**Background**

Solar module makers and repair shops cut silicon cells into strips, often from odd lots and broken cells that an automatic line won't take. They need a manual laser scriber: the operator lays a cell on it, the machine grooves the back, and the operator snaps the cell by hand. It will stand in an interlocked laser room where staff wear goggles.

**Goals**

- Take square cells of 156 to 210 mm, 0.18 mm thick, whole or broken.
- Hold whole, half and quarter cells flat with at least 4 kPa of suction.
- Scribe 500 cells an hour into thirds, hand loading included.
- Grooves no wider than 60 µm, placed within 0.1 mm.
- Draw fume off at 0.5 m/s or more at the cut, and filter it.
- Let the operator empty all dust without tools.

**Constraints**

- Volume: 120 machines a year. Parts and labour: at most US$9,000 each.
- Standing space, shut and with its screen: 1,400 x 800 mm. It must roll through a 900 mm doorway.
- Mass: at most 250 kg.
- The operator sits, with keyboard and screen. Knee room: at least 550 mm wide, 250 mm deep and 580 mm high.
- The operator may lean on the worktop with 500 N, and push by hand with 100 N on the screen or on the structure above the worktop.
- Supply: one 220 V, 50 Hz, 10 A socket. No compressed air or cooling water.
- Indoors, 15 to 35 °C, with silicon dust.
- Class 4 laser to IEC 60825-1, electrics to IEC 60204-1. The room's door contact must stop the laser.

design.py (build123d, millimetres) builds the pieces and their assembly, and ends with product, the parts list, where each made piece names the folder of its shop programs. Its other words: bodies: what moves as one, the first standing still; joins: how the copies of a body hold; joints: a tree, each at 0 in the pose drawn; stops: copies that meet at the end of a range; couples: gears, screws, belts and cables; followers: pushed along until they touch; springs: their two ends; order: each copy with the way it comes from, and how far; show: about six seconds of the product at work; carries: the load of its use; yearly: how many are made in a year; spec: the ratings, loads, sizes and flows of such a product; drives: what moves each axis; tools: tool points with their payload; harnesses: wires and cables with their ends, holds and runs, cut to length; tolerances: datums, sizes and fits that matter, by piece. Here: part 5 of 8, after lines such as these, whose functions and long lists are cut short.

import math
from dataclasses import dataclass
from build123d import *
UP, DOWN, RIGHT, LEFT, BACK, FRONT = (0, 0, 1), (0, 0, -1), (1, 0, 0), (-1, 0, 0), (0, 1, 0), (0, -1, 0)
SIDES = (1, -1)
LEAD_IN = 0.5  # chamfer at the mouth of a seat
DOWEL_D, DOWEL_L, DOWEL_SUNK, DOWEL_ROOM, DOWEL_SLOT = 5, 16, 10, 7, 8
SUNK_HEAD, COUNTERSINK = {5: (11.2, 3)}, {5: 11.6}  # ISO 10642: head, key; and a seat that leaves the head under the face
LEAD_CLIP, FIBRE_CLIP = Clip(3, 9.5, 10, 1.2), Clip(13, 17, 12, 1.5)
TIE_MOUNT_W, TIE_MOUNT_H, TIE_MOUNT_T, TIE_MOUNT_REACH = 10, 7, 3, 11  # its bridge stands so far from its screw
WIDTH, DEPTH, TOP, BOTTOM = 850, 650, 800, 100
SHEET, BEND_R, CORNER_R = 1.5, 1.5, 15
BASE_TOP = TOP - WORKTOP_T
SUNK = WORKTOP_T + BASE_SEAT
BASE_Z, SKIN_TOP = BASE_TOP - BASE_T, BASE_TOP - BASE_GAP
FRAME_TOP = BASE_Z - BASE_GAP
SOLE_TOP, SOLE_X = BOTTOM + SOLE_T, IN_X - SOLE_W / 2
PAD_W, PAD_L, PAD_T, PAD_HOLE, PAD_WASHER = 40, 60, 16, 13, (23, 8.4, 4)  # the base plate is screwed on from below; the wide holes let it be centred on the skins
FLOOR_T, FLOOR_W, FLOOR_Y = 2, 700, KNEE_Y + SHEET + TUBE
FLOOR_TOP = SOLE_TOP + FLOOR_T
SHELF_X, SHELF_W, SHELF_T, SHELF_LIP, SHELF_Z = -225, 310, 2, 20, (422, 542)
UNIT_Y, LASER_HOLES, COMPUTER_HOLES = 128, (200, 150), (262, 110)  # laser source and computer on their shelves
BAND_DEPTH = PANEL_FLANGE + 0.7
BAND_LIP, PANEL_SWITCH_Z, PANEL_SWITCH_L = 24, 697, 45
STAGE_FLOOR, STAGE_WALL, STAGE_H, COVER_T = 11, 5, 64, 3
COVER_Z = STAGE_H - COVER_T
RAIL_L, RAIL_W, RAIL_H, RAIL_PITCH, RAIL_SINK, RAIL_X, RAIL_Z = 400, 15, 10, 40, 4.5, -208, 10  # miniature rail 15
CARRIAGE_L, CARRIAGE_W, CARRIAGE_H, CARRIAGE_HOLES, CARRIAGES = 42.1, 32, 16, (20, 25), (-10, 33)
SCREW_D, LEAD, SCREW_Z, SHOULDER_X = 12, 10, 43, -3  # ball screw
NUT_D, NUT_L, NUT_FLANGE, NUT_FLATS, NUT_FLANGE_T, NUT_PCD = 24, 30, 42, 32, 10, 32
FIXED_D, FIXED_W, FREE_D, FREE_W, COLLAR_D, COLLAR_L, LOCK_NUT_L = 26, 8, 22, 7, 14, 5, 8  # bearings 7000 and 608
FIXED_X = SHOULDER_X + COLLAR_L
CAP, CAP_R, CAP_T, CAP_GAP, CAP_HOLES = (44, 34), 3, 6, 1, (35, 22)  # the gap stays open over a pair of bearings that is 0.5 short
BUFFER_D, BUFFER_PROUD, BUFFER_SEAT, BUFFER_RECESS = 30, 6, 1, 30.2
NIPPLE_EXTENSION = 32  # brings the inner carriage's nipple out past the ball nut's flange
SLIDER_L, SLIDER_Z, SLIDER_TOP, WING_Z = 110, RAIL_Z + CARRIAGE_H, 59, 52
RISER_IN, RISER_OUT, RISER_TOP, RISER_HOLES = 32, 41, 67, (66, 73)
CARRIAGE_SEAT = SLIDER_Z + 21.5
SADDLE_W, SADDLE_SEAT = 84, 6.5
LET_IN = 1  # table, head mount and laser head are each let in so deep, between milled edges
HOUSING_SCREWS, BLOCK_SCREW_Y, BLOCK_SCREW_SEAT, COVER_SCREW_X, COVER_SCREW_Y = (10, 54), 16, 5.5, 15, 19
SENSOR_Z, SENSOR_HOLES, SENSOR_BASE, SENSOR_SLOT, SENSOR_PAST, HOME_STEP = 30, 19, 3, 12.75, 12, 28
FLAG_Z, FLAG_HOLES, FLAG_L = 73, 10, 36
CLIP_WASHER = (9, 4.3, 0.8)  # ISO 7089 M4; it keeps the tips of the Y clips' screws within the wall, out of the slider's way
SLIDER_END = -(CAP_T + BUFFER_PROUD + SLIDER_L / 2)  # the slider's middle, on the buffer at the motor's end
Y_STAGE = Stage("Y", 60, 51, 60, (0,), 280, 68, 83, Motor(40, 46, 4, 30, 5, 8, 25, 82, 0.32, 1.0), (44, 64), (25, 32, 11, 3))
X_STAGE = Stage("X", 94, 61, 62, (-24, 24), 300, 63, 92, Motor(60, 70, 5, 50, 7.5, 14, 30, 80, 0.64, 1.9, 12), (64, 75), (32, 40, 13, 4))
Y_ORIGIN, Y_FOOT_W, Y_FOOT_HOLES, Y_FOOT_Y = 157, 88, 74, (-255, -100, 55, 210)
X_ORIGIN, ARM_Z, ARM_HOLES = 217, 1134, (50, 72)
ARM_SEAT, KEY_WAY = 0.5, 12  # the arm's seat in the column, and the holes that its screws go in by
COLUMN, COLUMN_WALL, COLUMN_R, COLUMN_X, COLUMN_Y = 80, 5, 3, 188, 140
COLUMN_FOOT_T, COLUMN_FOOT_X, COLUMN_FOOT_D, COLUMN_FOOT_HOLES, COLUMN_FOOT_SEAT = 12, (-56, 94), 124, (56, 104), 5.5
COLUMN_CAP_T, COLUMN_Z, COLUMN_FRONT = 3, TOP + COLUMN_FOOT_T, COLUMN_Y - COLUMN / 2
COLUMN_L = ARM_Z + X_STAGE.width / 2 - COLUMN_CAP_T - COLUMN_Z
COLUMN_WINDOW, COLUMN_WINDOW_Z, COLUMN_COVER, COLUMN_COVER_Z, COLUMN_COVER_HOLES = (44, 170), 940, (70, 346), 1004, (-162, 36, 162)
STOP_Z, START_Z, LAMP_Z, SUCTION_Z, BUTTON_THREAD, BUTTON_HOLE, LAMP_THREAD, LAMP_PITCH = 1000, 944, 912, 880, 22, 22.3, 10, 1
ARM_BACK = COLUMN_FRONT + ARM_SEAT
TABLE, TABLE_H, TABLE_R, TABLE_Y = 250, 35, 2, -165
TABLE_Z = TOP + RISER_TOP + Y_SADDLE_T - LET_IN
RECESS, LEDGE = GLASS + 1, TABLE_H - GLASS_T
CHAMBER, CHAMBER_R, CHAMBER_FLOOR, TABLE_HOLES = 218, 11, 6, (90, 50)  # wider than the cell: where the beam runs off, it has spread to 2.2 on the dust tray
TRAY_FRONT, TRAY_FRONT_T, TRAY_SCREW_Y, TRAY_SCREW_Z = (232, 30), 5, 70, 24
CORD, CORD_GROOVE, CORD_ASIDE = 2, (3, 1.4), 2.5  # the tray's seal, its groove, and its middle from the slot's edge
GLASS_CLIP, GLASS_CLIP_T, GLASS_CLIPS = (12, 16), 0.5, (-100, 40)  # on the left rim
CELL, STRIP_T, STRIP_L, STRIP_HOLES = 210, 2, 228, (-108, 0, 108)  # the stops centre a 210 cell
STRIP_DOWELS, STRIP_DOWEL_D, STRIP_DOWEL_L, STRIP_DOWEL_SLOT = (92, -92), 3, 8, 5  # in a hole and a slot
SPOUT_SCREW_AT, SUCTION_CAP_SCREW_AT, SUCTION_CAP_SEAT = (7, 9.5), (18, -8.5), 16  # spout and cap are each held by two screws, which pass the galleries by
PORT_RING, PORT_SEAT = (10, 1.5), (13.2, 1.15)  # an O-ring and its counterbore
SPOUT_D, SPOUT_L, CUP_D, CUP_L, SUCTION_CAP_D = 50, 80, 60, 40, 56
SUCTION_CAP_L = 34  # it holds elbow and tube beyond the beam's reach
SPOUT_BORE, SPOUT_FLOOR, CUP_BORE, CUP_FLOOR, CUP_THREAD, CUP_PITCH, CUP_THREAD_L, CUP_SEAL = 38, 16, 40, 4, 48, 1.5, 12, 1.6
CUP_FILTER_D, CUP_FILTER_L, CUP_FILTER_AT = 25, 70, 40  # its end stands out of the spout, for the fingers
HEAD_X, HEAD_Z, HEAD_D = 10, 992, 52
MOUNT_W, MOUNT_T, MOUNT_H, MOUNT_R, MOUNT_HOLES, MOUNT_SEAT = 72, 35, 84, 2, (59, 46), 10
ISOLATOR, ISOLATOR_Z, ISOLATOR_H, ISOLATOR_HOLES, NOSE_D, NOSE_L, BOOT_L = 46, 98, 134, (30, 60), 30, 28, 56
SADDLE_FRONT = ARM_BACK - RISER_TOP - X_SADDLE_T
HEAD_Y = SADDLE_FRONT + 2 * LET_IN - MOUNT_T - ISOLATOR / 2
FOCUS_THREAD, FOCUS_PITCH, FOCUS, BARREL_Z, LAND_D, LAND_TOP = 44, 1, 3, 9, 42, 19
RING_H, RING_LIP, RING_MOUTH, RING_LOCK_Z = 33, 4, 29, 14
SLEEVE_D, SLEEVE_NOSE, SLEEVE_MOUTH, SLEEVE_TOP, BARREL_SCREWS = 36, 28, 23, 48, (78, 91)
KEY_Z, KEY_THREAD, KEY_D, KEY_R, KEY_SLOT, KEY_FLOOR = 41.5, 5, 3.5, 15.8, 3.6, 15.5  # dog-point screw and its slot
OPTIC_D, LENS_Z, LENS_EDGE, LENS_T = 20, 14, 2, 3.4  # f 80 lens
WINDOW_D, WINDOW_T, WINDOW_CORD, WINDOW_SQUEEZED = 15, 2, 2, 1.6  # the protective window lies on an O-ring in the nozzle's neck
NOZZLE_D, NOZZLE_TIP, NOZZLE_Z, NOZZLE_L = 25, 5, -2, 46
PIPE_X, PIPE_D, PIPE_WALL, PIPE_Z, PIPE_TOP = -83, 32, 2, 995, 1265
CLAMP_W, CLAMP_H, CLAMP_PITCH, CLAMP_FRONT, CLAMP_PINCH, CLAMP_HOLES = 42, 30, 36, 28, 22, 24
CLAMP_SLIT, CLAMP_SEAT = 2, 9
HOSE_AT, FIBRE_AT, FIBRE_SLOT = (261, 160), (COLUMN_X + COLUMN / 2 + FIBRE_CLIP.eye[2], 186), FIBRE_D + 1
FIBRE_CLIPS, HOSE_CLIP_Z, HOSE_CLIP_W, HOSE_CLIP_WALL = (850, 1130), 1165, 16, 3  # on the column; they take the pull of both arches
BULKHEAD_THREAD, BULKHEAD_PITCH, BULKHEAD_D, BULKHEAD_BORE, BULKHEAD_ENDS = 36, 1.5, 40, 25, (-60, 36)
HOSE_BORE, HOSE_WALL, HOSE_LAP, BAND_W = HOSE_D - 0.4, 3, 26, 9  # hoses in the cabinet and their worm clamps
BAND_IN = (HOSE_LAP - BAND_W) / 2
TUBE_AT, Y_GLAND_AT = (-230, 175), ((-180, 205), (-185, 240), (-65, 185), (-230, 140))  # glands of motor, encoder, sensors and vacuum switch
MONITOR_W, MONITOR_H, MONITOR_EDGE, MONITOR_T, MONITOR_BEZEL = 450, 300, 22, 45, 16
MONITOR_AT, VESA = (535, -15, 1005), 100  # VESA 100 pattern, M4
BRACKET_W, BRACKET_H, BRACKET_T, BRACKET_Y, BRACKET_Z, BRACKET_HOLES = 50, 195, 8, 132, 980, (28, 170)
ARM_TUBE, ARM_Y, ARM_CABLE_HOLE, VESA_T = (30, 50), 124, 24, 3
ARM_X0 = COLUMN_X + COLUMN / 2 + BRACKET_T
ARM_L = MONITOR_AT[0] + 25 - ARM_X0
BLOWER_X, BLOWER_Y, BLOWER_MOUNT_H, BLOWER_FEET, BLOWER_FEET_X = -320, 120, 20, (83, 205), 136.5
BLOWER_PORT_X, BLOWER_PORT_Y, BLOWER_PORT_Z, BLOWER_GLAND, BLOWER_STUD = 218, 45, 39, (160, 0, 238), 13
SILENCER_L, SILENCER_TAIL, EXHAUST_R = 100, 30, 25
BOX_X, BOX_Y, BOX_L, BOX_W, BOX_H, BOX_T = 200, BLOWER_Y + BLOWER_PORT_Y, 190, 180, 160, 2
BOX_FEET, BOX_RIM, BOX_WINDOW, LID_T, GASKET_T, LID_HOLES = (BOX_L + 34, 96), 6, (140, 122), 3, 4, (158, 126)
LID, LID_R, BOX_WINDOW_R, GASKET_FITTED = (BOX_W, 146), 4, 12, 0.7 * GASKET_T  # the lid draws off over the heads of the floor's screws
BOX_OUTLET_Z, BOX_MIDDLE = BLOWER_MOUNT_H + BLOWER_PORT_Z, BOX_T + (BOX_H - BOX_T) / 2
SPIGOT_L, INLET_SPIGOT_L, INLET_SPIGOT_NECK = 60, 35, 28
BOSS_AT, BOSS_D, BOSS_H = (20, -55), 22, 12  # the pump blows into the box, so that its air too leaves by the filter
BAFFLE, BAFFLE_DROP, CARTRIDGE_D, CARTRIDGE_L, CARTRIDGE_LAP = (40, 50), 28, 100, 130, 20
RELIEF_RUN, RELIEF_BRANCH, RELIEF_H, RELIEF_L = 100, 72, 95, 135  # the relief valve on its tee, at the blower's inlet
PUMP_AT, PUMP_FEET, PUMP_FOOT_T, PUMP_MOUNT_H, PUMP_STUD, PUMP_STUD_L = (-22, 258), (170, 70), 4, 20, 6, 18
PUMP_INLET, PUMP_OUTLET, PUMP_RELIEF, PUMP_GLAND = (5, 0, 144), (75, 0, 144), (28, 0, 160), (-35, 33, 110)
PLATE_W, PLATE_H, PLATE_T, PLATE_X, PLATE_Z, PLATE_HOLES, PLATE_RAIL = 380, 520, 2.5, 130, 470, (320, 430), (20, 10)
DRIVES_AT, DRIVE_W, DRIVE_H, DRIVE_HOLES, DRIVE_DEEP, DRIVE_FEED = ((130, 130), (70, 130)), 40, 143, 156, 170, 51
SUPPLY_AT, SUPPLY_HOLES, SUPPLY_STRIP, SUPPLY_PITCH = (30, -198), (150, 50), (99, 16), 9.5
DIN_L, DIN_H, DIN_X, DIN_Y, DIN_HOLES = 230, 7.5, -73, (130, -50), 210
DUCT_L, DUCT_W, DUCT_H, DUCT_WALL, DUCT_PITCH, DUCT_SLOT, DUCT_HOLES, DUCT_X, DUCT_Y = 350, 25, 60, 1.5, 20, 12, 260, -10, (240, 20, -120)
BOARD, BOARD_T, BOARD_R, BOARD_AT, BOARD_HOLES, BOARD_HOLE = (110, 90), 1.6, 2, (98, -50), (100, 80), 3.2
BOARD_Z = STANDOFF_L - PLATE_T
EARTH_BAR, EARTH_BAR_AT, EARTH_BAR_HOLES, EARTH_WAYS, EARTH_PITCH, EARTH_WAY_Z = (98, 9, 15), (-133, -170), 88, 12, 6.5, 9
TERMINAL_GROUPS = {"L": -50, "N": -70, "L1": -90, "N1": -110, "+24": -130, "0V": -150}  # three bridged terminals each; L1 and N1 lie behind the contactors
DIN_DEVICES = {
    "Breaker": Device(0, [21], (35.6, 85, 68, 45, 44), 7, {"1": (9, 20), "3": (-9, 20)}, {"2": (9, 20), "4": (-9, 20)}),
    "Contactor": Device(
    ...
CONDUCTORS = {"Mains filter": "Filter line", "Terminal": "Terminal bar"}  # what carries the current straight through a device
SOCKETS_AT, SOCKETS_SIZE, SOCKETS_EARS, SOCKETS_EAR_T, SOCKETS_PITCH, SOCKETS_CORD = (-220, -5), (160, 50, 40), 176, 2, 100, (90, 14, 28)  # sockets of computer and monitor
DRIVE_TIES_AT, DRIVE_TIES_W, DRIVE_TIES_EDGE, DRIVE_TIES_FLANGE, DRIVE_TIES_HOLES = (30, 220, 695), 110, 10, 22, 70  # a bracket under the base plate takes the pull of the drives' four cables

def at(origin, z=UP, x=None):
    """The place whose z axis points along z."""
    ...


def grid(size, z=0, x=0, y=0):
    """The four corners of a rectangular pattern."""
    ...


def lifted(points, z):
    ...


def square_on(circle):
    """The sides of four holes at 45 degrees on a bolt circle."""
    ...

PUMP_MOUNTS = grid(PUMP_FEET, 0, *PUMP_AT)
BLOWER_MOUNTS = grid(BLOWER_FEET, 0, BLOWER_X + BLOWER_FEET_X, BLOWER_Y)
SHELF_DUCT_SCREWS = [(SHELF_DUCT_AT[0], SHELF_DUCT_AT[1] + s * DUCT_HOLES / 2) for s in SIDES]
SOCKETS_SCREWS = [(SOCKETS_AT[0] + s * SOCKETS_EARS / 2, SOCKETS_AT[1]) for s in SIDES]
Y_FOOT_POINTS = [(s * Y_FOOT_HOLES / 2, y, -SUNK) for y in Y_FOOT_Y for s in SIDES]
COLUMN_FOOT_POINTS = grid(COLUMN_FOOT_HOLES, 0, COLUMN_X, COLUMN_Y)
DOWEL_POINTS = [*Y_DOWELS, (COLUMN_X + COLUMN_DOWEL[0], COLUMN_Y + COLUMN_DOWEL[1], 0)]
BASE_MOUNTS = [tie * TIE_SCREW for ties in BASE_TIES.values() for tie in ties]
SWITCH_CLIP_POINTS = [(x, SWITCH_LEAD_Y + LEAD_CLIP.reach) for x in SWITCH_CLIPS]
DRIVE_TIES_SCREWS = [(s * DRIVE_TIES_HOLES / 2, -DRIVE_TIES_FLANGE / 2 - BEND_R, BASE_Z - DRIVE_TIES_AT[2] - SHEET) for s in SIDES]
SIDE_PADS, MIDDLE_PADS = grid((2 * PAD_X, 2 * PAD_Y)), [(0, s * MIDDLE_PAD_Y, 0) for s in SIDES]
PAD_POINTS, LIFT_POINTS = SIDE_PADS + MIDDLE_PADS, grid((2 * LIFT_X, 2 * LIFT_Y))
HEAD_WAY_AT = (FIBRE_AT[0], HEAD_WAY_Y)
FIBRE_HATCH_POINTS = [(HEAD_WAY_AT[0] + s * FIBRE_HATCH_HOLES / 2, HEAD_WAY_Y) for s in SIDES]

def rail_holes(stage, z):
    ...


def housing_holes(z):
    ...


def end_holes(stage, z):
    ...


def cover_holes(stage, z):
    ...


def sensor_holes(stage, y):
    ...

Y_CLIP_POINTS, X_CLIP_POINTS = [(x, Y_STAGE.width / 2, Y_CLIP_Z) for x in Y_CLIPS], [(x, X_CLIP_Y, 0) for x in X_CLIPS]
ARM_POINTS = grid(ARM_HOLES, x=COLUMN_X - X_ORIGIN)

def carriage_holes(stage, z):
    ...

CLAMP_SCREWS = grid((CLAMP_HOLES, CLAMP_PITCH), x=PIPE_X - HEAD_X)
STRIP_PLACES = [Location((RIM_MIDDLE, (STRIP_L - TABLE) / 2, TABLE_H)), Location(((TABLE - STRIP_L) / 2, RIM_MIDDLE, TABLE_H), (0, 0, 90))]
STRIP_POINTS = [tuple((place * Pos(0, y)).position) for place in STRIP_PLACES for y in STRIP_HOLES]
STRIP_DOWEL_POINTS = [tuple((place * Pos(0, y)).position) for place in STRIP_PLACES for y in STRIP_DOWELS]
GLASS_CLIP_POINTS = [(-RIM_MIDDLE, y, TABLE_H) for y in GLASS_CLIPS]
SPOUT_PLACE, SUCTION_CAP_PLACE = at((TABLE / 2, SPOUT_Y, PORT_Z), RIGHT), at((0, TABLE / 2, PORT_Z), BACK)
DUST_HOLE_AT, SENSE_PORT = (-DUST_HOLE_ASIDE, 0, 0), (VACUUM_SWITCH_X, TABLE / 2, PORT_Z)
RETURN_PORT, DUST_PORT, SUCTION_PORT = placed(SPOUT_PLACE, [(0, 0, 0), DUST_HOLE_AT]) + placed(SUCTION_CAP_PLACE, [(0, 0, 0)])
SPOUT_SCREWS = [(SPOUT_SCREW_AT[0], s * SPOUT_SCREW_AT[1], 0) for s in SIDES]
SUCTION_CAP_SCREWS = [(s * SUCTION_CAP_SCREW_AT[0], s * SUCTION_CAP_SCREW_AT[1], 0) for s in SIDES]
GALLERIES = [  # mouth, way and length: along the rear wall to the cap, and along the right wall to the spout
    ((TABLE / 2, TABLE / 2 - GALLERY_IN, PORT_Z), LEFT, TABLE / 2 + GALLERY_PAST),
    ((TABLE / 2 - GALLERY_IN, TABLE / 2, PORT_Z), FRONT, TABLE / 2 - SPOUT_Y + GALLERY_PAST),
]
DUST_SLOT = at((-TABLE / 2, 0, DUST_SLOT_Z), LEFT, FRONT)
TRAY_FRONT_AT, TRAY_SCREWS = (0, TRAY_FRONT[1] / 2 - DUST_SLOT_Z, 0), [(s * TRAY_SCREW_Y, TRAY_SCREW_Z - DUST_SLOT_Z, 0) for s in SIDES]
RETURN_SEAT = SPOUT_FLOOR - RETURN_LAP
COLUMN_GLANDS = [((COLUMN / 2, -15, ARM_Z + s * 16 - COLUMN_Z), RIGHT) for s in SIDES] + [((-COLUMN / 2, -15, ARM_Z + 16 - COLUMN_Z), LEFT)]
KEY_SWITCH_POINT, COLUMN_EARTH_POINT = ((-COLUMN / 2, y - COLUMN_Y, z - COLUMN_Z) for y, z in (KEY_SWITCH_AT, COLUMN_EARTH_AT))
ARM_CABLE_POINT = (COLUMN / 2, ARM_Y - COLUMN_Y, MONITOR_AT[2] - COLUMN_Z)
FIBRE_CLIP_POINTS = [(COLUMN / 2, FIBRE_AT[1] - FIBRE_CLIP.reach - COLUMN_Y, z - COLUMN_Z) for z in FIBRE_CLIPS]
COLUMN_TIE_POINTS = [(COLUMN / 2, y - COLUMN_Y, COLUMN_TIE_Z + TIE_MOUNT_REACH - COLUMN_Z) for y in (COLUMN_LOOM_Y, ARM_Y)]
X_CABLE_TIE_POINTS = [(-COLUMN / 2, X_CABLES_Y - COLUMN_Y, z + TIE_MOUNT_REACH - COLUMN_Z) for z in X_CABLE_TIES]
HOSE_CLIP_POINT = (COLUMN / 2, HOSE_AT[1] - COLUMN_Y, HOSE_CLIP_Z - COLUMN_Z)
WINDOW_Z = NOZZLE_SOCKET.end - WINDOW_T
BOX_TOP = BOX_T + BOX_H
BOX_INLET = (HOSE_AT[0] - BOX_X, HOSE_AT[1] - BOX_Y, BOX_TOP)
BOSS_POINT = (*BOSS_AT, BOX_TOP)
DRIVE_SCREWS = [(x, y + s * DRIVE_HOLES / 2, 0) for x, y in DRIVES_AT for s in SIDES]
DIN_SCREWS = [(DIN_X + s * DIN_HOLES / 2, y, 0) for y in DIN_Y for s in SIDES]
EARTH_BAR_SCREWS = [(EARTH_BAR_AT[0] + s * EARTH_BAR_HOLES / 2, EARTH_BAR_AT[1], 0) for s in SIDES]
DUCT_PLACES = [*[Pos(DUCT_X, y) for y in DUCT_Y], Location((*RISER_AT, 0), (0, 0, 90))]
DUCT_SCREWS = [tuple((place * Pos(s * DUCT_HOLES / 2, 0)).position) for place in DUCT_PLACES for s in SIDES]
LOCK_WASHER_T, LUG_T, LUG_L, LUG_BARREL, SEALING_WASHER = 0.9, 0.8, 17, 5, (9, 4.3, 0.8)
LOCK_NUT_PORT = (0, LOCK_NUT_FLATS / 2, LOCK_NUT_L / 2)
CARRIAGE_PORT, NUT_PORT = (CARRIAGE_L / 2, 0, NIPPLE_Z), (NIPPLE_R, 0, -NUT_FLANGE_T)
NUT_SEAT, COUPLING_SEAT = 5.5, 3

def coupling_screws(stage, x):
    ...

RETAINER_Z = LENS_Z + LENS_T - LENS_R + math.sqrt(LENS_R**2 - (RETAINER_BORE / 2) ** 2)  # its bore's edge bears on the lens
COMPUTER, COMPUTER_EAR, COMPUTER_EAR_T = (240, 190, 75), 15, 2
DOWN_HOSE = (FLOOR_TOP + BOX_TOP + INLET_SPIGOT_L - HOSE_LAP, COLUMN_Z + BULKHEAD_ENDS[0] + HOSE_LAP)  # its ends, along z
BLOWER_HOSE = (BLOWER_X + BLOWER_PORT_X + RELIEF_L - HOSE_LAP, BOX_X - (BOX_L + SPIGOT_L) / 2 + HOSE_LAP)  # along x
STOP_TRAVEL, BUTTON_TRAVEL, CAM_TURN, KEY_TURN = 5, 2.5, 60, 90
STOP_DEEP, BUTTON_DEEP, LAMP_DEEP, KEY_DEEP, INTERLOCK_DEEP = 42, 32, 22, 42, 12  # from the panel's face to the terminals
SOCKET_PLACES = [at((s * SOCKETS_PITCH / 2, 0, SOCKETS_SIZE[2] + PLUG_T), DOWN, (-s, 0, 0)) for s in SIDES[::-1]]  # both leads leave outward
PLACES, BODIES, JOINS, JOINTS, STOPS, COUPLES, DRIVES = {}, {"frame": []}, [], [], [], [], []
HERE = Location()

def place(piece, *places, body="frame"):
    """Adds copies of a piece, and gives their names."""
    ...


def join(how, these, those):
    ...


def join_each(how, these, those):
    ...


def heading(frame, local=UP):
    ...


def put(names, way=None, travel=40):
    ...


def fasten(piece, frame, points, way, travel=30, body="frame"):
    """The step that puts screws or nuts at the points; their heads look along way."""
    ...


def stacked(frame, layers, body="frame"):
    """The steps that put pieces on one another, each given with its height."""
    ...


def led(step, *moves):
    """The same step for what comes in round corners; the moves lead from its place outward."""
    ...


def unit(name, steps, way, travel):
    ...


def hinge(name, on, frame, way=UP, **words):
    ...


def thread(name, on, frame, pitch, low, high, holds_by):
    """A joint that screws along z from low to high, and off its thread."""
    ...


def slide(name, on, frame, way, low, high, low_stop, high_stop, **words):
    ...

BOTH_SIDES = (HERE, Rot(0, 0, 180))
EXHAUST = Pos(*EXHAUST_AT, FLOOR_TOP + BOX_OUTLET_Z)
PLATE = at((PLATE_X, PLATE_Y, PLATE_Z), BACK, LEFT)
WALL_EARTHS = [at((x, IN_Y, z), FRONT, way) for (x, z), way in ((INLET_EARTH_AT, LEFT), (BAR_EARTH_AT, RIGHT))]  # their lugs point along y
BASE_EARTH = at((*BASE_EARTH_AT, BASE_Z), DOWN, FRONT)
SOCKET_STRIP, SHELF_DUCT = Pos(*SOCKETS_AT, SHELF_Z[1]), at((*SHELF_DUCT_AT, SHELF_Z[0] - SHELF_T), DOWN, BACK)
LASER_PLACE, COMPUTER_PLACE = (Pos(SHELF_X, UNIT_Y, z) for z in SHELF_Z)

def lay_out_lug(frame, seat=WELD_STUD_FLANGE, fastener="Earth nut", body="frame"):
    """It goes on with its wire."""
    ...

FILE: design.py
def lay_out_panel_switches():
    steps = []
    for side, name in zip(BOTH_SIDES, ("right switch", "left switch")):
        lip = side * at((WIDTH / 2 - BAND_DEPTH, 0, PANEL_SWITCH_Z), RIGHT)
        switch = [put(place("Panel switch", lip * Pos(0, 0, BAND_DEPTH - 2 * SHEET - PANEL_SWITCH_L))), fasten("Panel switch nut", lip, [(0, 0, -SHEET)], DOWN, 40)]
        steps += [{"group": name, "steps": switch}, led(put(["@" + name]), heading(lip, (0, 0, -45)), (0, 0, 150)), fasten("Panel switch nut", lip, [(0, 0, 0)], UP)]
    return steps


def lay_out_plate():
    plate = place("Electrical plate", PLATE)
    standoffs = place("Standoff", *[PLATE * Pos(p) for p in grid(BOARD_HOLES, -PLATE_T, *BOARD_AT)])
    rails = place("DIN rail", *[PLATE * Pos(DIN_X, y) for y in DIN_Y])
    ducts, riser = place("Wiring duct", *[PLATE * p for p in DUCT_PLACES[:3]]), place("Riser duct", PLATE * DUCT_PLACES[3])
    join("press", standoffs, plate)  # self-clinching
    steps = [put(plate), put(standoffs, FRONT), put(rails, BACK), fasten("Rail and drive screw", PLATE, lifted(DIN_SCREWS, 1), UP)]
    for x, piece in sorted(((x, piece) for piece, device in DIN_DEVICES.items() for x in device.spots), reverse=True):
        device = DIN_DEVICES[piece]
        spot = PLATE * Pos(x, DIN_Y[device.rail], DIN_H)
        housing = place(piece, spot)
        metal = place(CONDUCTORS[piece], *[spot * Pos(pole, 0) for pole, _ in device.top.values()]) if piece in CONDUCTORS else []
        join("clamp", housing, [rails[device.rail]])
        steps.append(put(housing + metal, RIGHT, DIN_L + device.size[0]))
    bridges = place("Terminal bridge", *[PLATE * Pos(x, DIN_Y[1], DIN_H) for x in TERMINAL_GROUPS.values()])
    for k, bridge in enumerate(bridges):
        join("press", [bridge], [f"Terminal-{3 * k + n}" for n in (1, 2, 3)])
    steps += [
        put(bridges, BACK), put(place("Earth bar", PLATE * Pos(EARTH_BAR_AT)), BACK), fasten("Earth bar screw", PLATE, lifted(EARTH_BAR_SCREWS, EARTH_BAR[2]), UP),
        put(place("Servo drive", *[PLATE * Pos(*p) for p in DRIVES_AT]), BACK), fasten("Rail and drive screw", PLATE, lifted(DRIVE_SCREWS, 3), UP),
        put(place("Laser supply", PLATE * Pos(*SUPPLY_AT)), BACK), fasten("Supply screw", PLATE, grid(SUPPLY_HOLES, -PLATE_T, *SUPPLY_AT), DOWN),
        put(place("Interface board", PLATE * Pos(*BOARD_AT, BOARD_Z)), BACK), fasten("Board screw", PLATE, grid(BOARD_HOLES, BOARD_Z + BOARD_T, *BOARD_AT), UP),
        put(ducts, BACK), put(riser, BACK, 70), fasten("Rail and drive screw", PLATE, lifted(DUCT_SCREWS, DUCT_WALL), UP, 80),
    ]
    return [*unit("electrical plate", steps, BACK, 400), fasten("Plate screw", PLATE, grid(PLATE_HOLES), UP, 400)]


def lay_out_shelves():
    low, high = SHELF_Z
    duct, strip = place("Shelf duct", SHELF_DUCT), place("Socket strip", SOCKET_STRIP)
    plugs = place("Mains plug", SOCKET_STRIP * SOCKET_PLACES[0]) + place("Monitor adapter", SOCKET_STRIP * SOCKET_PLACES[1])
    nuts = fasten("Clinch nut", COMPUTER_PLACE, grid(COMPUTER_HOLES, -SHELF_T), DOWN, 10)
    join("press", nuts["put"], ["Shelf-2"])  # self-clinching
    join("press", plugs, strip)  # by its sprung contacts
    return [
        led(nuts, (0, 0, -30), (-350, 0, 0)), led(put(duct), (0, 0, -30), (0, 400, 0)), fasten("Shelf screw", HERE, lifted(SHELF_DUCT_SCREWS, low), UP),
        fasten("Shelf nut", HERE, lifted(SHELF_DUCT_SCREWS, low - SHELF_T - DUCT_WALL), DOWN, 80),
        put(strip, LEFT, 420), fasten("Shelf screw", HERE, lifted(SOCKETS_SCREWS, high + SOCKETS_EAR_T), UP),
        fasten("Shelf nut", HERE, lifted(SOCKETS_SCREWS, high - SHELF_T), DOWN), *[led(put([plug]), (0, 0, 25), (-350, 0, 0)) for plug in plugs[::-1]],
        put(place("Computer", COMPUTER_PLACE), LEFT, 420), led(fasten("Shelf screw", COMPUTER_PLACE, grid(COMPUTER_HOLES, COMPUTER_EAR_T), UP), (0, 0, 90), (-350, 0, 0)),
    ]


BLOWER = Pos(BLOWER_X, BLOWER_Y, FLOOR_TOP + BLOWER_MOUNT_H)
BOX = Pos(BOX_X, BOX_Y, FLOOR_TOP)
PUMP = Pos(*PUMP_AT, FLOOR_TOP + PUMP_MOUNT_H)
VALVE, PUMP_ELBOW, BOX_ELBOW = PUMP * at(PUMP_INLET, LEFT, DOWN), PUMP * at(PUMP_OUTLET, RIGHT, FRONT), BOX * at((*BOSS_AT, BOX_TOP + BOSS_H), UP, LEFT)


def lay_out_hose(piece, frame, ends, spigots):
    """A hose with its two worm clamps, pushed onto the first of its spigots."""
    tube, clamps = place(piece, frame), place("Hose clamp", *[frame * Pos(0, 0, z) for z in (BAND_IN, ends[1] - ends[0] - BAND_IN - BAND_W)])
    join("clamp", clamps, tube)
    join("press", tube, spigots)
    return unit(piece.lower(), [put(tube), put(clamps[:1], heading(frame, DOWN)), put(clamps[1:], heading(frame))], heading(frame), 40)


def lay_out_suction():
    inlet, outlet = (BLOWER * at((BLOWER_PORT_X, s * BLOWER_PORT_Y, BLOWER_PORT_Z), RIGHT) for s in SIDES)
    mouth = BOX * at((BOX_L / 2, 0, BOX_MIDDLE), RIGHT)
    spigot = BOX * at((-(BOX_L + SPIGOT_L) / 2, 0, BOX_OUTLET_Z), RIGHT)
    floor, shell = place("Dust box floor", BOX), place("Dust box shell", BOX)
    back, rim = place("Dust box back", mouth * Pos(0, 0, -BOX_L)), place("Dust box rim", mouth * Pos(0, 0, -BOX_RIM))
    out, fume, boss = place("Outlet spigot", spigot), place("Inlet spigot", BOX * Pos(BOX_INLET)), place("Exhaust boss", BOX * Pos(BOSS_POINT))
    baffle = place("Dust box baffle", BOX * Pos(BOX_INLET) * Pos(0, 0, -BOX_T - BAFFLE_DROP))
    cartridge = place("Filter cartridge", spigot * Pos(0, 0, SPIGOT_L - CARTRIDGE_LAP))
    join("weld", floor + back + rim + fume + boss + baffle, shell)  # TIG, airtight
    join("weld", back + rim, floor)
    studs = fasten("Weld stud", mouth, grid(LID_HOLES), UP)
    join("weld", out, back)
    join("weld", studs["put"], rim)
    join("press", cartridge, out)  # by its rubber neck
    box = [
        put(shell), put(baffle, DOWN, BOX_H), put(floor, DOWN), put(back, LEFT), put(rim, RIGHT), put(out, LEFT), put(fume + boss, UP), studs,
        led(put(cartridge), (CARTRIDGE_LAP + 2, 0, 0), (0, 0, BOX_MIDDLE - BOX_OUTLET_Z), (220, 0, 0)),
        put(place("Dust box gasket", mouth), RIGHT), put(place("Dust box lid", mouth * Pos(0, 0, GASKET_FITTED)), RIGHT), fasten("Knurled nut", mouth, grid(LID_HOLES, GASKET_FITTED + LID_T), UP),
        put(place("Push-in elbow", BOX_ELBOW), UP),
    ]
    relief, silencer, elbow = place("Relief valve", inlet), place("Silencer", outlet), place("Exhaust elbow", EXHAUST)
    bands = [put(place("Hose clamp", EXHAUST * at(Vector(way) * (EXHAUST_R + BAND_IN), way, FRONT)), way) for way in (LEFT, DOWN)]
    join("clamp", bands[0]["put"] + bands[1]["put"], elbow)
    join("press", elbow, silencer + ["Exhaust stub-1"])
    blower = [
        put(place("Blower", BLOWER)), put(relief, RIGHT), put(silencer, RIGHT),
        *lay_out_hose("Blower hose", inlet * Pos(0, 0, RELIEF_L - HOSE_LAP), BLOWER_HOSE, relief + out),
    ]
    return [
        {"group": "dust box", "steps": box}, led(put(["@dust box"]), (0, 0, 45), (0, 300, 0)),
        fasten("Dust box screw", BOX, grid(BOX_FEET, BOX_T), UP), fasten("Dust box nut", BOX, grid(BOX_FEET, -FLOOR_T), DOWN),
        {"group": "exhaust", "steps": [put(elbow), *bands]}, led(put(["@exhaust"]), (0, 0, 45), (0, 300, 0)),
        led(fasten("Blower mount", HERE, lifted(BLOWER_MOUNTS, FLOOR_TOP), UP), (0, 0, 50), (-450, 0, 0)), fasten("Blower mount nut", HERE, lifted(BLOWER_MOUNTS, SOLE_TOP), DOWN),
        {"group": "blower", "steps": blower}, led(put(["@blower"]), (-30, 0, 0), (0, 0, 12), (-550, 0, 0)), fasten("Blower screw", BLOWER, grid(BLOWER_FEET, 5, BLOWER_FEET_X), UP),
        *lay_out_hose("Down hose", Pos(*HOSE_AT, DOWN_HOSE[0]), DOWN_HOSE, fume + ["Hose bulkhead-1"]),
    ]


def lay_out_pump():
    """It goes in through the rear hatch; its rear mounts screw into the castor bar."""
    pump = [
        put(place("Vacuum pump", PUMP)), put(place("Suction valve", VALVE), LEFT), put(place("Push-in elbow", PUMP_ELBOW), RIGHT),
        fasten("Pump relief valve", PUMP, [PUMP_RELIEF], UP),
    ]
    return [
        led(fasten("Pump mount", HERE, lifted(PUMP_MOUNTS, FLOOR_TOP), UP), (0, 0, 60), (0, 300, 0)), fasten("Pump nut", HERE, lifted(PUMP_MOUNTS[1::2], SOLE_TOP), DOWN),
        {"group": "pump", "steps": pump}, led(put(["@pump"]), (0, 0, 30), (0, 300, 0)), fasten("Pump nut", PUMP, grid(PUMP_FEET, PUMP_FOOT_T), UP),
    ]


def lay_out_top():
    base, top = place("Base plate", Pos(0, 0, BASE_Z)), place("Worktop", Pos(0, 0, BASE_TOP))
    liner_seal, rim_seal = place("Liner seal", Pos(0, 0, FRAME_TOP)), place("Rim seal", Pos(0, 0, SKIN_TOP))
    dowels = place("Dowel", *map(Pos, lifted(DOWEL_POINTS, TOP - SUNK - DOWEL_SUNK)))
    join("glue", top, base)  # all over; the brass tube bulkhead clamps the two together, and earths the sheet
    join_each("glue", liner_seal + rim_seal, base + top)
    join("press", dowels, base)  # m6 in reamed H7, a transition fit; what stands on them shuts them in
    underside = [put(base), *lay_out_clips(BASE_MOUNTS, "Tie mount", TIE_MOUNT_T)]
    ways_in = [(math.copysign(150, x), 0, 0) for x, _, _ in SIDE_PADS] + [(0, math.copysign(150, y), 0) for _, y, _ in MIDDLE_PADS]  # side openings, rear hatch, knee recess
    screws = [
        led(fasten(piece, HERE, [head], DOWN), (0, 0, -130), way)
        for piece, seat in (("Pad washer", 0), ("Base plate screw", PAD_WASHER[2])) for head, way in zip(lifted(PAD_POINTS, BASE_Z - PAD_T - seat), ways_in)
    ]
    return [
        *unit("base plate", underside, UP, 40), *screws, put(dowels, UP), put(top, UP), {**put(liner_seal + rim_seal), "in_place": "poured"},
        fasten("Cable gland", HERE, lifted(Y_GLAND_AT[:3], TOP), UP), fasten("Lead gland", HERE, lifted(Y_GLAND_AT[3:], TOP), UP), put(place("Tube bulkhead", Pos(*TUBE_AT, TOP)), UP),
    ]


def motor_place(stage, frame, plugs):
    return frame * at((stage.motor_x, 0, SCREW_Z), LEFT, plugs)

def lay_out_stage(stage, frame, x, plugs, carried=list):
    """One ball-screw stage with its slider at x; carried gives the steps of what is screwed to its saddle from behind."""
    n = stage.name
    moving, rotor = f"{n.lower()} axis", f"{n.lower()} screw"
    up, ahead, astern, aside = (heading(frame, way) for way in (UP, RIGHT, LEFT, BACK))
    on_slider, flange = frame * Pos(x, 0), x - SLIDER_L / 2

    def on_axis(along):
        return frame * at((along, 0, SCREW_Z), RIGHT)

    steps = [put(place(f"{n} body", frame))]
    for y in stage.rails:
        rail = place("Guide rail", frame * Pos(RAIL_X, y, RAIL_Z))
        blocks = [on_slider * at((c, y, RAIL_Z), UP, way) for c, way in zip(CARRIAGES, (LEFT, RIGHT))]  # their nipples look outward
        carriages = place("Guide carriage", *blocks, body=moving)
        heads = [p for p in rail_holes(stage, RAIL_Z + RAIL_H - RAIL_SINK) if p[1] == y]
        steps += [put(rail, up, 70), fasten("Guide rail screw", frame, heads, UP), put(carriages, astern, RAIL_L)]
        steps.append(fasten("Nipple extension", blocks[0], [CARRIAGE_PORT], RIGHT, 10, moving))
        steps += [fasten("Grease nipple", carriage, [CARRIAGE_PORT], RIGHT, 10, moving) for carriage in (blocks[0] * Pos(NIPPLE_EXTENSION, 0), blocks[1])]
    runner = place(f"{n} slider", on_slider, body=moving)
    steps += [put(runner, up, 60), fasten("Carriage screw", on_slider, carriage_holes(stage, CARRIAGE_SEAT), UP, 50, moving)]

    housing, cap = place(f"{n} drive housing", frame), place("Bearing cap", on_axis(-CAP_T))
    near_buffer = place("Buffer ring", on_axis(-CAP_T - BUFFER_PROUD))
    drive_end = [put(housing)]
    for k in (1, 0):
        seat = on_axis(FIXED_X + k * FIXED_W)
        drive_end.append(put(place("Fixed bearing outer ring", seat) + place("Fixed bearing inner ring", seat, body=rotor), astern))
    drive_end += [put(cap, astern), fasten("Bearing cap screw", on_axis(-CAP_T), grid(CAP_HOLES), DOWN), put(near_buffer, astern)]
    steps += [*unit(f"{n} drive end", drive_end, up, 80), fasten("Stage block screw", frame, housing_holes(BLOCK_SCREW_SEAT), DOWN)]

    tail, collar = stage.far + SHOULDER_X - FREE_W, FIXED_X + 2 * FIXED_W
    screw, nut = place(f"{n} ball screw", on_axis(SHOULDER_X), body=rotor), place(f"{n} ball nut", on_axis(flange), body=moving)
    end, far_buffer = place(f"{n} end block", frame * Pos(stage.far, 0)), place("Buffer ring", on_axis(stage.far - BUFFER_SEAT))
    spindle = [
        put(screw + nut), fasten("Grease nipple", on_axis(flange), [NUT_PORT], DOWN, 10, moving),
        put(place("Screw collar", on_axis(SHOULDER_X), body=rotor), ahead, 60), put(far_buffer, astern),
        put(place("Floating bearing outer ring", on_axis(tail)) + place("Floating bearing inner ring", on_axis(tail), body=rotor), astern),
        put(place("Tail clip", on_axis(tail - 0.7), body=rotor), heading(frame, FRONT), 15),
    ]
    motor = motor_place(stage, frame, plugs)
    case, shaft = place(f"{n} servo motor", motor), place(f"{n} motor shaft", motor, body=rotor)
    hub = frame * at((stage.coupling_x, 0, SCREW_Z), RIGHT, UP)  # turned so that its screws face the window and the key hole
    clutch = place(f"{n} coupling", hub, body=rotor)
    steps += [
        *unit(f"{n} spindle", spindle, astern, 520), fasten("Ball nut screw", on_axis(flange - NUT_SEAT), grid(square_on(NUT_PCD)), DOWN, 20, moving),
        put(place("Screw collar", on_axis(collar), body=rotor), ahead, 90), put(place("Screw lock nut", on_axis(collar + COLLAR_L), body=rotor), ahead, 90),
        fasten("Lock nut set screw", on_axis(collar + COLLAR_L), [LOCK_NUT_PORT], BACK, body=rotor),
        put(clutch, ahead, 70), put(case + shaft, ahead), fasten(f"{n} motor screw", motor, grid(square_on(stage.motor.bolts), -stage.motor.flange), DOWN),
        fasten(f"{n} coupling screw", hub, coupling_screws(stage, COUPLING_SEAT), RIGHT, 50, rotor),
        put(end, astern, 50), fasten("Stage block screw", frame, end_holes(stage, BLOCK_SCREW_SEAT), DOWN),
        put(place(f"{n} cover", frame * Pos(0, 0, COVER_Z)), up), fasten("Cover screw", frame, cover_holes(stage, STAGE_H), UP),
        put(place("Slot sensor", *[frame * at((s, stage.width / 2, SENSOR_Z), BACK) for s in stage.sensors]), aside),
        fasten("Sensor screw", frame, sensor_holes(stage, stage.width / 2 + SENSOR_BASE), BACK),
    ]

    saddle = place(f"{n} saddle", on_slider * Pos(0, 0, RISER_TOP), body=moving)
    riders = carried()
    steps += unit(f"{n} saddle", [put(saddle), *riders], up, 40) if riders else [put(saddle, up)]
    steps.append(fasten("Saddle screw", on_slider, grid(RISER_HOLES, RISER_TOP + SADDLE_SEAT), UP, 50, moving))
    stand_off = (stage.width - SHEET - SADDLE_W) / 2 + SENSOR_SLOT
    flag, pair = on_slider * at((0, SADDLE_W / 2 + stand_off, FLAG_Z), BACK), [(s * FLAG_HOLES / 2, 0) for s in SIDES]
    if stand_off:
        steps.append(fasten("Flag spacer", flag, lifted(pair, -stand_off), UP, body=moving))
    steps += [put(place("Sensor flag", flag, body=moving), up), fasten(f"{n} flag screw", flag, lifted(pair, SHEET), UP, 40, moving)]

    join_each("glue", near_buffer + far_buffer, cap + end)
    join("clamp", clutch, screw + shaft)
    slide(moving, "frame", on_axis(x), UP, SLIDER_END - stage.travel - x, SLIDER_END - x, nut + far_buffer, runner + near_buffer)
    hinge(rotor, "frame", on_axis(0))
    COUPLES.append({"follows": rotor, "drive": moving, "ratio": -360 / LEAD, "between": screw + nut, "unit": True})
    thrust = 2 * math.pi * 0.9 / (LEAD / 1000)  # N for each N m, at 90% efficiency
    DRIVES.append({"joint": moving, "by": case + shaft, "rated": int(stage.motor.torque * thrust), "peak": int(stage.motor.peak * thrust), "speed": 400, "brake": False})
    return steps


Y_FRAME, X_FRAME = at((0, Y_ORIGIN, TOP), UP, BACK), at((X_ORIGIN, ARM_BACK, ARM_Z), FRONT)
Y_CLIP_PLACES, X_CLIP_PLACES = [Y_FRAME * at(p, BACK) for p in Y_CLIP_POINTS], [X_FRAME * at(p, DOWN, LEFT) for p in X_CLIP_POINTS]


def lay_out_clips(frames, piece="Lead clip", seat=2 * LEAD_CLIP.wall, washer=0):
    way = heading(frames[0])
    steps = [put(place(piece, *frames), way, 20)]
    if washer:
        steps.append(put(place("Clip washer", *[frame * Pos(0, 0, seat) for frame in frames]), way, 20))
    return [*steps, put(place("Lead clip screw", *[frame * Pos(0, 0, seat + washer) for frame in frames]), way, 60)]


def lay_out_y_stage():
    steps = lay_out_stage(Y_STAGE, Y_FRAME, TABLE_Y - Y_ORIGIN, UP) + lay_out_clips(Y_CLIP_PLACES, washer=CLIP_WASHER[2])
    return [*unit("Y stage", steps, UP, 60), fasten("Stage foot screw", HERE, lifted(Y_FOOT_POINTS, TOP + STAGE_FLOOR), UP)]


TABLE_FRAME = Pos(0, TABLE_Y, TABLE_Z)
TABLE_ELBOW, VACUUM_SWITCH = TABLE_FRAME * at(SUCTION_PORT, BACK, LEFT) * Pos(0, 0, SUCTION_CAP_L), TABLE_FRAME * at(SENSE_PORT, BACK, LEFT)


def lay_out_dust_tray(body):
    mouth = TABLE_FRAME * DUST_SLOT
    tray, front = place("Dust tray", TABLE_FRAME * Pos(0, 0, CHAMBER_FLOOR), body=body), place("Tray front", mouth, body=body)
    seal = place("Tray seal", mouth * Pos(0, 0, CORD_GROOVE[1] - CORD), body=body)
    join("weld", tray, front)  # TIG stitches inside the tray
    join("glue", seal, front)
    return [*unit("dust tray", [put(front), put(tray, RIGHT), put(seal, RIGHT, TABLE)], LEFT, TABLE), fasten("Tray screw", mouth, lifted(TRAY_SCREWS, TRAY_FRONT_T), UP, body=body)]


def lay_out_table():
    frame, body = TABLE_FRAME, "y axis"
    side, rear = frame * SPOUT_PLACE, frame * SUCTION_CAP_PLACE
    base, cap = place("Table base", frame, body=body), place("Suction cap", rear, body=body)
    plugs = place("Core plug", *[frame * at(mouth, way) * Pos(0, 0, LEAD_IN) for mouth, way, _ in GALLERIES], body=body)
    dowels = place("Stop dowel", *[frame * Pos(p) for p in lifted(STRIP_DOWEL_POINTS, TABLE_H + STRIP_T - STRIP_DOWEL_L)], body=body)
    stops = place("Side stop", frame * STRIP_PLACES[0], body=body) + place("Stop strip", frame * STRIP_PLACES[1], body=body)
    pipe, element = place("Return pipe", side * Pos(0, 0, RETURN_SEAT), body=body), place("Cup filter", side * Pos(0, 0, CUP_FILTER_AT), body=body)
    cup, spout = place("Dust cup", side * Pos(0, 0, SPOUT_L), body="dust cup"), place("Dust spout", side, body=body)
    seal = place("Dust cup seal", side * Pos(0, 0, SPOUT_L + CUP_THREAD_L), body="dust cup")
    heads, rings = CHAMBER_FLOOR - (COUNTERSINK[5] - SUNK_HEAD[5][0]) / 2, -PORT_SEAT[1] / 2
    join("press", dowels, base)  # m6 in reamed H7, set with retainer
    join("press", plugs, base)  # with sealant
    join("glue", pipe, spout)  # with retainer
    join("press", element, pipe)
    join("press", seal, cup)
    thread("dust cup", body, side, CUP_PITCH, 0, CUP_THREAD_L + CUP_PITCH, seal + spout)
    return [
        put(base, UP), put(plugs[:1], RIGHT), put(plugs[1:], BACK), put(dowels, UP), fasten("Table screw", frame, grid(TABLE_HOLES[::-1], heads), UP, 50, body),
        fasten("Port O-ring", side, lifted([(0, 0), DUST_HOLE_AT], rings), UP, body=body), put(spout, RIGHT), put(pipe, RIGHT, 100),
        fasten("Sealing washer", side, lifted(SPOUT_SCREWS, SPOUT_FLOOR), UP, 100, body), fasten("Port screw", side, lifted(SPOUT_SCREWS, SPOUT_FLOOR + SEALING_WASHER[2]), UP, 110, body),
        fasten("Port O-ring", rear, [(0, 0, rings)], UP, body=body), put(cap, BACK), fasten("Port screw", rear, lifted(SUCTION_CAP_SCREWS, SUCTION_CAP_SEAT), UP, 50, body),
        put(place("Vacuum switch", VACUUM_SWITCH, body=body), BACK), put(place("Push-in elbow", TABLE_ELBOW, body=body), BACK, 20),
        put(element, RIGHT, 70), *unit("dust cup", [put(cup), put(seal, LEFT, 20)], RIGHT, 40),
        *stacked(frame, [("Glass plate", LEDGE)], body), put(stops, UP),
        fasten("Stop thumb screw", frame, lifted(STRIP_POINTS[:1], TABLE_H + STRIP_T), UP, body=body), fasten("Stop strip screw", frame, lifted(STRIP_POINTS[1:], TABLE_H + STRIP_T), UP, body=body),
        fasten("Glass clip", frame, GLASS_CLIP_POINTS, UP, body=body), fasten("Glass clip screw", frame, lifted(GLASS_CLIP_POINTS, TABLE_H + GLASS_CLIP_T), UP, body=body),
        *lay_out_dust_tray(body),
    ]


COLUMN_FRAME = Pos(COLUMN_X, COLUMN_Y, COLUMN_Z)
KEY_SWITCH_PLACE = COLUMN_FRAME * at(KEY_SWITCH_POINT, LEFT, FRONT)
LOOM_MOUNT, MONITOR_MOUNT = COLUMN_MOUNTS = [COLUMN_FRAME * at(p, LEFT) * Pos(0, 0, COLUMN_WALL) for p in COLUMN_TIE_POINTS]
X_CABLE_MOUNTS = [COLUMN_FRAME * at(p, RIGHT, FRONT) * Pos(0, 0, COLUMN_WALL) for p in X_CABLE_TIE_POINTS]
FIBRE_CLIP_PLACES = [COLUMN_FRAME * at(p, RIGHT, DOWN) for p in FIBRE_CLIP_POINTS]
COLUMN_EARTH = COLUMN_FRAME * at(COLUMN_EARTH_POINT, RIGHT, FRONT) * Pos(0, 0, COLUMN_WALL)  # thread and seat are masked, and stay bare


def lay_out_column():
    frame = COLUMN_FRAME
    foot, column, cap = place("Column foot", Pos(COLUMN_X, COLUMN_Y, TOP)), place("Column", frame), place("Column cap", frame * Pos(0, 0, COLUMN_L))
    join("weld", foot + cap, column)  # TIG; the foot and the arm's seat are milled afterwards
    key = place("Key barrel", KEY_SWITCH_PLACE, body="key") + place("Key switch", KEY_SWITCH_PLACE)
    hinge("key", "frame", KEY_SWITCH_PLACE, DOWN, range=[0, KEY_TURN], holds_by=key)
    steps = [
        put(foot), put(column, UP), put(cap, UP), fasten("Column earth screw", frame, [COLUMN_EARTH_POINT], LEFT),
        *[led(step, (s * 30, 0, 0), (0, 100, 0)) for s, mounts in zip(SIDES, (X_CABLE_MOUNTS, COLUMN_MOUNTS)) for step in lay_out_clips(mounts, "Tie mount", TIE_MOUNT_T)],
        put(key, LEFT, 60), led(fasten("Switch nut", KEY_SWITCH_PLACE, [(0, 0, -COLUMN_WALL)], DOWN), (KEY_DEEP, 0, 0), (0, 0, -50), (0, 100, 0)),
    ]
    for name, fixed, pushed, z, travel in (
        ("emergency stop", "Emergency stop body", "Emergency stop head", STOP_Z, STOP_TRAVEL),
        ("start button", "Start button body", "Start button cap", START_Z, BUTTON_TRAVEL),
        ("suction button", "Suction button body", "Suction button cap", SUCTION_Z, BUTTON_TRAVEL),
    ):
        hole = at((COLUMN_X, COLUMN_FRONT, z), FRONT)
        pair = place(pushed, hole, body=name) + place(fixed, hole)
        slide(name, "frame", hole, DOWN, 0, travel, pair, pair, holds_by=pair)  # by the unit's own spring or latch
        steps += [put(pair, FRONT, 60), fasten("Switch nut", hole, [(0, 0, -COLUMN_WALL)], DOWN, 90)]
    steps.append(put(place("Emission lamp", at((COLUMN_X, COLUMN_FRONT, LAMP_Z), FRONT)), FRONT))
    steps += [fasten("Cable gland", frame, [mouth], way) for mouth, way in COLUMN_GLANDS]
    steps += lay_out_clips([frame * at(HOSE_CLIP_POINT, RIGHT, DOWN)], "Hose clip", HOSE_CLIP_WALL)
    return [*unit("column", steps, UP, 40), fasten("Column screw", HERE, lifted(COLUMN_FOOT_POINTS, TOP + COLUMN_FOOT_SEAT), UP)]


def lay_out_pipe_clamps():
    clamps = place("Pipe clamp", *[Pos(PIPE_X, HEAD_Y, ARM_Z + s * CLAMP_PITCH / 2) for s in SIDES], body="x axis")
    return [put(clamps, FRONT), fasten("Saddle screw", at((HEAD_X, SADDLE_FRONT, ARM_Z), FRONT), lifted(CLAMP_SCREWS, -SADDLE_SEAT), DOWN, body="x axis")]


def lay_out_x_stage():
    steps = lay_out_stage(X_STAGE, X_FRAME, HEAD_X - X_ORIGIN, BACK, lay_out_pipe_clamps) + lay_out_clips(X_CLIP_PLACES)
    return [*unit("X stage", steps, FRONT, 40), fasten("Arm screw", X_FRAME, lifted(ARM_POINTS, ARM_SEAT - COLUMN_WALL), DOWN, 110)]


SWITCH_CLIP_PLACES = [at((*p, BASE_Z), DOWN) for p in SWITCH_CLIP_POINTS]


def lay_out_wiring():
    """Earth lugs and clips go on with their wires; then the ducts are shut, and the bracket for the drives' cables is hung."""
    top, middle, low, riser, shelf = lids = place("Duct cover", *[duct * Pos(0, 0, DUCT_H) for duct in (*[PLATE * p for p in DUCT_PLACES], SHELF_DUCT)])
    join_each("clamp", lids, ["Wiring duct-1", "Wiring duct-2", "Wiring duct-3", "Riser duct-1", "Shelf duct-1"])
    return [
        *lay_out_lug(WALL_EARTHS[1]), *lay_out_lug(BASE_EARTH, 0, "Earth screw"), *[led(step, (30, 0, 0), (0, 100, 0)) for step in lay_out_lug(COLUMN_EARTH, 0)],
        *[led(step, (0, 0, -125), (-350, 0, 0)) for step in lay_out_clips(SWITCH_CLIP_PLACES)],
        led(put([shelf]), (0, 0, -12), (0, 400, 0)), led(put([middle, low]), (0, 25, 0), (500, 0, 0)), led(put([top]), (0, 75, 0), (-80, 0, 0), (0, 300, 0)), put([riser], BACK, 400),
        put(place("Tie bracket", Pos(DRIVE_TIES_AT)), DOWN, 120), fasten("Lead clip screw", Pos(DRIVE_TIES_AT), DRIVE_TIES_SCREWS, DOWN, 120),
    ]


def lay_out_laser():
    """The source slides in from the left; its bare output head goes up through the hatch."""
    return [put(place("Laser source", LASER_PLACE), LEFT, 420), fasten("Shelf screw", LASER_PLACE, grid(LASER_HOLES, -SHELF_T), DOWN)]


def lay_out_fibre():
    """The fibre slides forward into the column's foot; its clips close round it, and the hatch behind it. The hose's bulkhead then stands before their screws."""
    bulkhead, cuff = place("Hose bulkhead", Pos(*HOSE_AT, COLUMN_Z)), place("Hose cuff", Pos(*HOSE_AT, COLUMN_Z + BULKHEAD_ENDS[1]))
    join("press", cuff, bulkhead)
    return [
        *lay_out_clips(FIBRE_CLIP_PLACES, "Fibre clip", 2 * FIBRE_CLIP.wall), put(bulkhead, UP, 80), put(cuff, UP),
        put(place("Fibre hatch", Pos(*HEAD_WAY_AT, BASE_TOP)), UP), fasten("Cover screw", HERE, lifted(FIBRE_HATCH_POINTS, TOP), UP),
    ]


HEAD = Pos(HEAD_X, HEAD_Y, HEAD_Z)


def lay_out_head():
    body, mount = "x axis", at((HEAD_X, SADDLE_FRONT + LET_IN, ARM_Z), FRONT)

    def level(piece, z, on="lens"):
        return place(piece, HEAD * Pos(0, 0, z), body=on)

    sleeve, barrel, focus = level("Lens sleeve", 0), level("Lens barrel", 0, body), level("Focus ring", 0, "focus")
    key = place("Key screw", HEAD * at((0, KEY_R + 10, KEY_Z), BACK), body=body)
    lock = fasten("Focus lock screw", HEAD, [(0, LAND_D / 2 - 0.02 + 5, RING_LOCK_Z)], BACK, body="focus")
    thread("focus", body, HEAD, FOCUS_PITCH, BARREL_Z - RING_H, FOCUS, lock["put"] + barrel)  # three turns each way focus; further down the ring only unscrews
    STOPS.append({"joint": "focus", "at": 360 * FOCUS / FOCUS_PITCH, "between": focus + barrel})
    slide("lens", body, HEAD, UP, -FOCUS, FOCUS, sleeve + key, sleeve + key)
    lens = [put(sleeve), put(level("Focusing lens", LENS_Z), UP), put(level("Lens retainer", RETAINER_Z), UP)]
    nozzle = [put(level("Nozzle", NOZZLE_Z)), put(level("Window O-ring", WINDOW_Z - WINDOW_SQUEEZED / 2), UP), put(level("Protective window", WINDOW_Z), UP)]
    optics = [
        put(barrel), put(level("Focus spring", SLEEVE_TOP, body), DOWN, 60), *unit("lens", lens, DOWN, 40),
        put(key, BACK, 20), put(focus, DOWN), lock, *unit("nozzle", nozzle, DOWN, 20),
    ]
    head = [
        put(level("Laser output head", ISOLATOR_Z, body)), put(place("Head mount", mount, body=body), BACK),
        fasten("Saddle screw", mount, grid(ISOLATOR_HOLES, MOUNT_T - MOUNT_SEAT), DOWN, 50, body),
        *unit("optics", optics, DOWN, 60), fasten("Barrel set screw", HEAD, [(0, NOSE_D / 2 - 0.02 + 10, z) for z in BARREL_SCREWS], BACK, body=body),
    ]
    pipe, elbow = (place(piece, Pos(PIPE_X, HEAD_Y, PIPE_Z), body=body) for piece in ("Fume pipe", "Fume elbow"))
    join("clamp", ["Pipe clamp-1", "Pipe clamp-2"], pipe)
    join("glue", elbow, pipe)
    cuff = place("Hose cuff", Pos(PIPE_X, HEAD_Y, PIPE_TOP), body=body)
    join("press", cuff, pipe)
    pinch = [(PIPE_X - CLAMP_SEAT, HEAD_Y - CLAMP_PINCH, ARM_Z + s * CLAMP_PITCH / 2) for s in SIDES]
    return [
        *unit("head", head, FRONT, 40), fasten("Head mount screw", mount, grid(MOUNT_HOLES, MOUNT_SEAT), UP, 100, body),
        put(pipe, UP, 200), fasten("Pinch screw", HERE, pinch, LEFT, 40, body), put(elbow, DOWN, 15), put(cuff, UP),
    ]

def lay_out_monitor():
    x, _, z = MONITOR_AT
    screen, wall = at(MONITOR_AT, FRONT), at((COLUMN_X + COLUMN / 2, BRACKET_Y, BRACKET_Z), RIGHT)
    plate, arm = place("Bracket plate", wall), place("Bracket arm", at((ARM_X0, ARM_Y, z), RIGHT))
    stub, seat = place("Bracket stub", at((x, ARM_Y - ARM_TUBE[0] / 2, z), FRONT)), place("Monitor plate", screen * Pos(0, 0, -MONITOR_T - VESA_T))
    plug = place("Arm plug", at((ARM_X0 + ARM_L, ARM_Y, z), RIGHT))
    join_each("weld", plate + arm + stub, arm + stub + seat)
    join("press", plug, arm)
    return [
        *unit("monitor bracket", [put(plate), put(arm, RIGHT), put(stub, FRONT), put(seat, FRONT)], RIGHT, 40), fasten("Bracket screw", wall, grid(BRACKET_HOLES, BRACKET_T), UP),
        put(plug, RIGHT), put(place("Monitor", screen) + place("Monitor screen", screen), FRONT), fasten("Monitor screw", screen, grid((VESA, VESA), -MONITOR_T - VESA_T), DOWN),
    ]


def lay_out_column_cover():
    """The slit bush goes round the monitor's cables once their plugs are through."""
    bush, cover = place("Cable bush", COLUMN_FRAME * at(ARM_CABLE_POINT, LEFT) * Pos(0, 0, COLUMN_WALL)), at((COLUMN_X, COLUMN_Y + COLUMN / 2, COLUMN_COVER_Z), BACK, LEFT)
    join("press", bush, ["Column-1"])
    return [
        led(put(bush), (-18, 0, 0), (0, 0, -32), (-17, 0, 0), (0, 100, 0)),
        put(place("Column cover", cover), BACK), fasten("Cover screw", cover, [(0, y, COVER_T) for y in COLUMN_COVER_HOLES], UP),
    ]
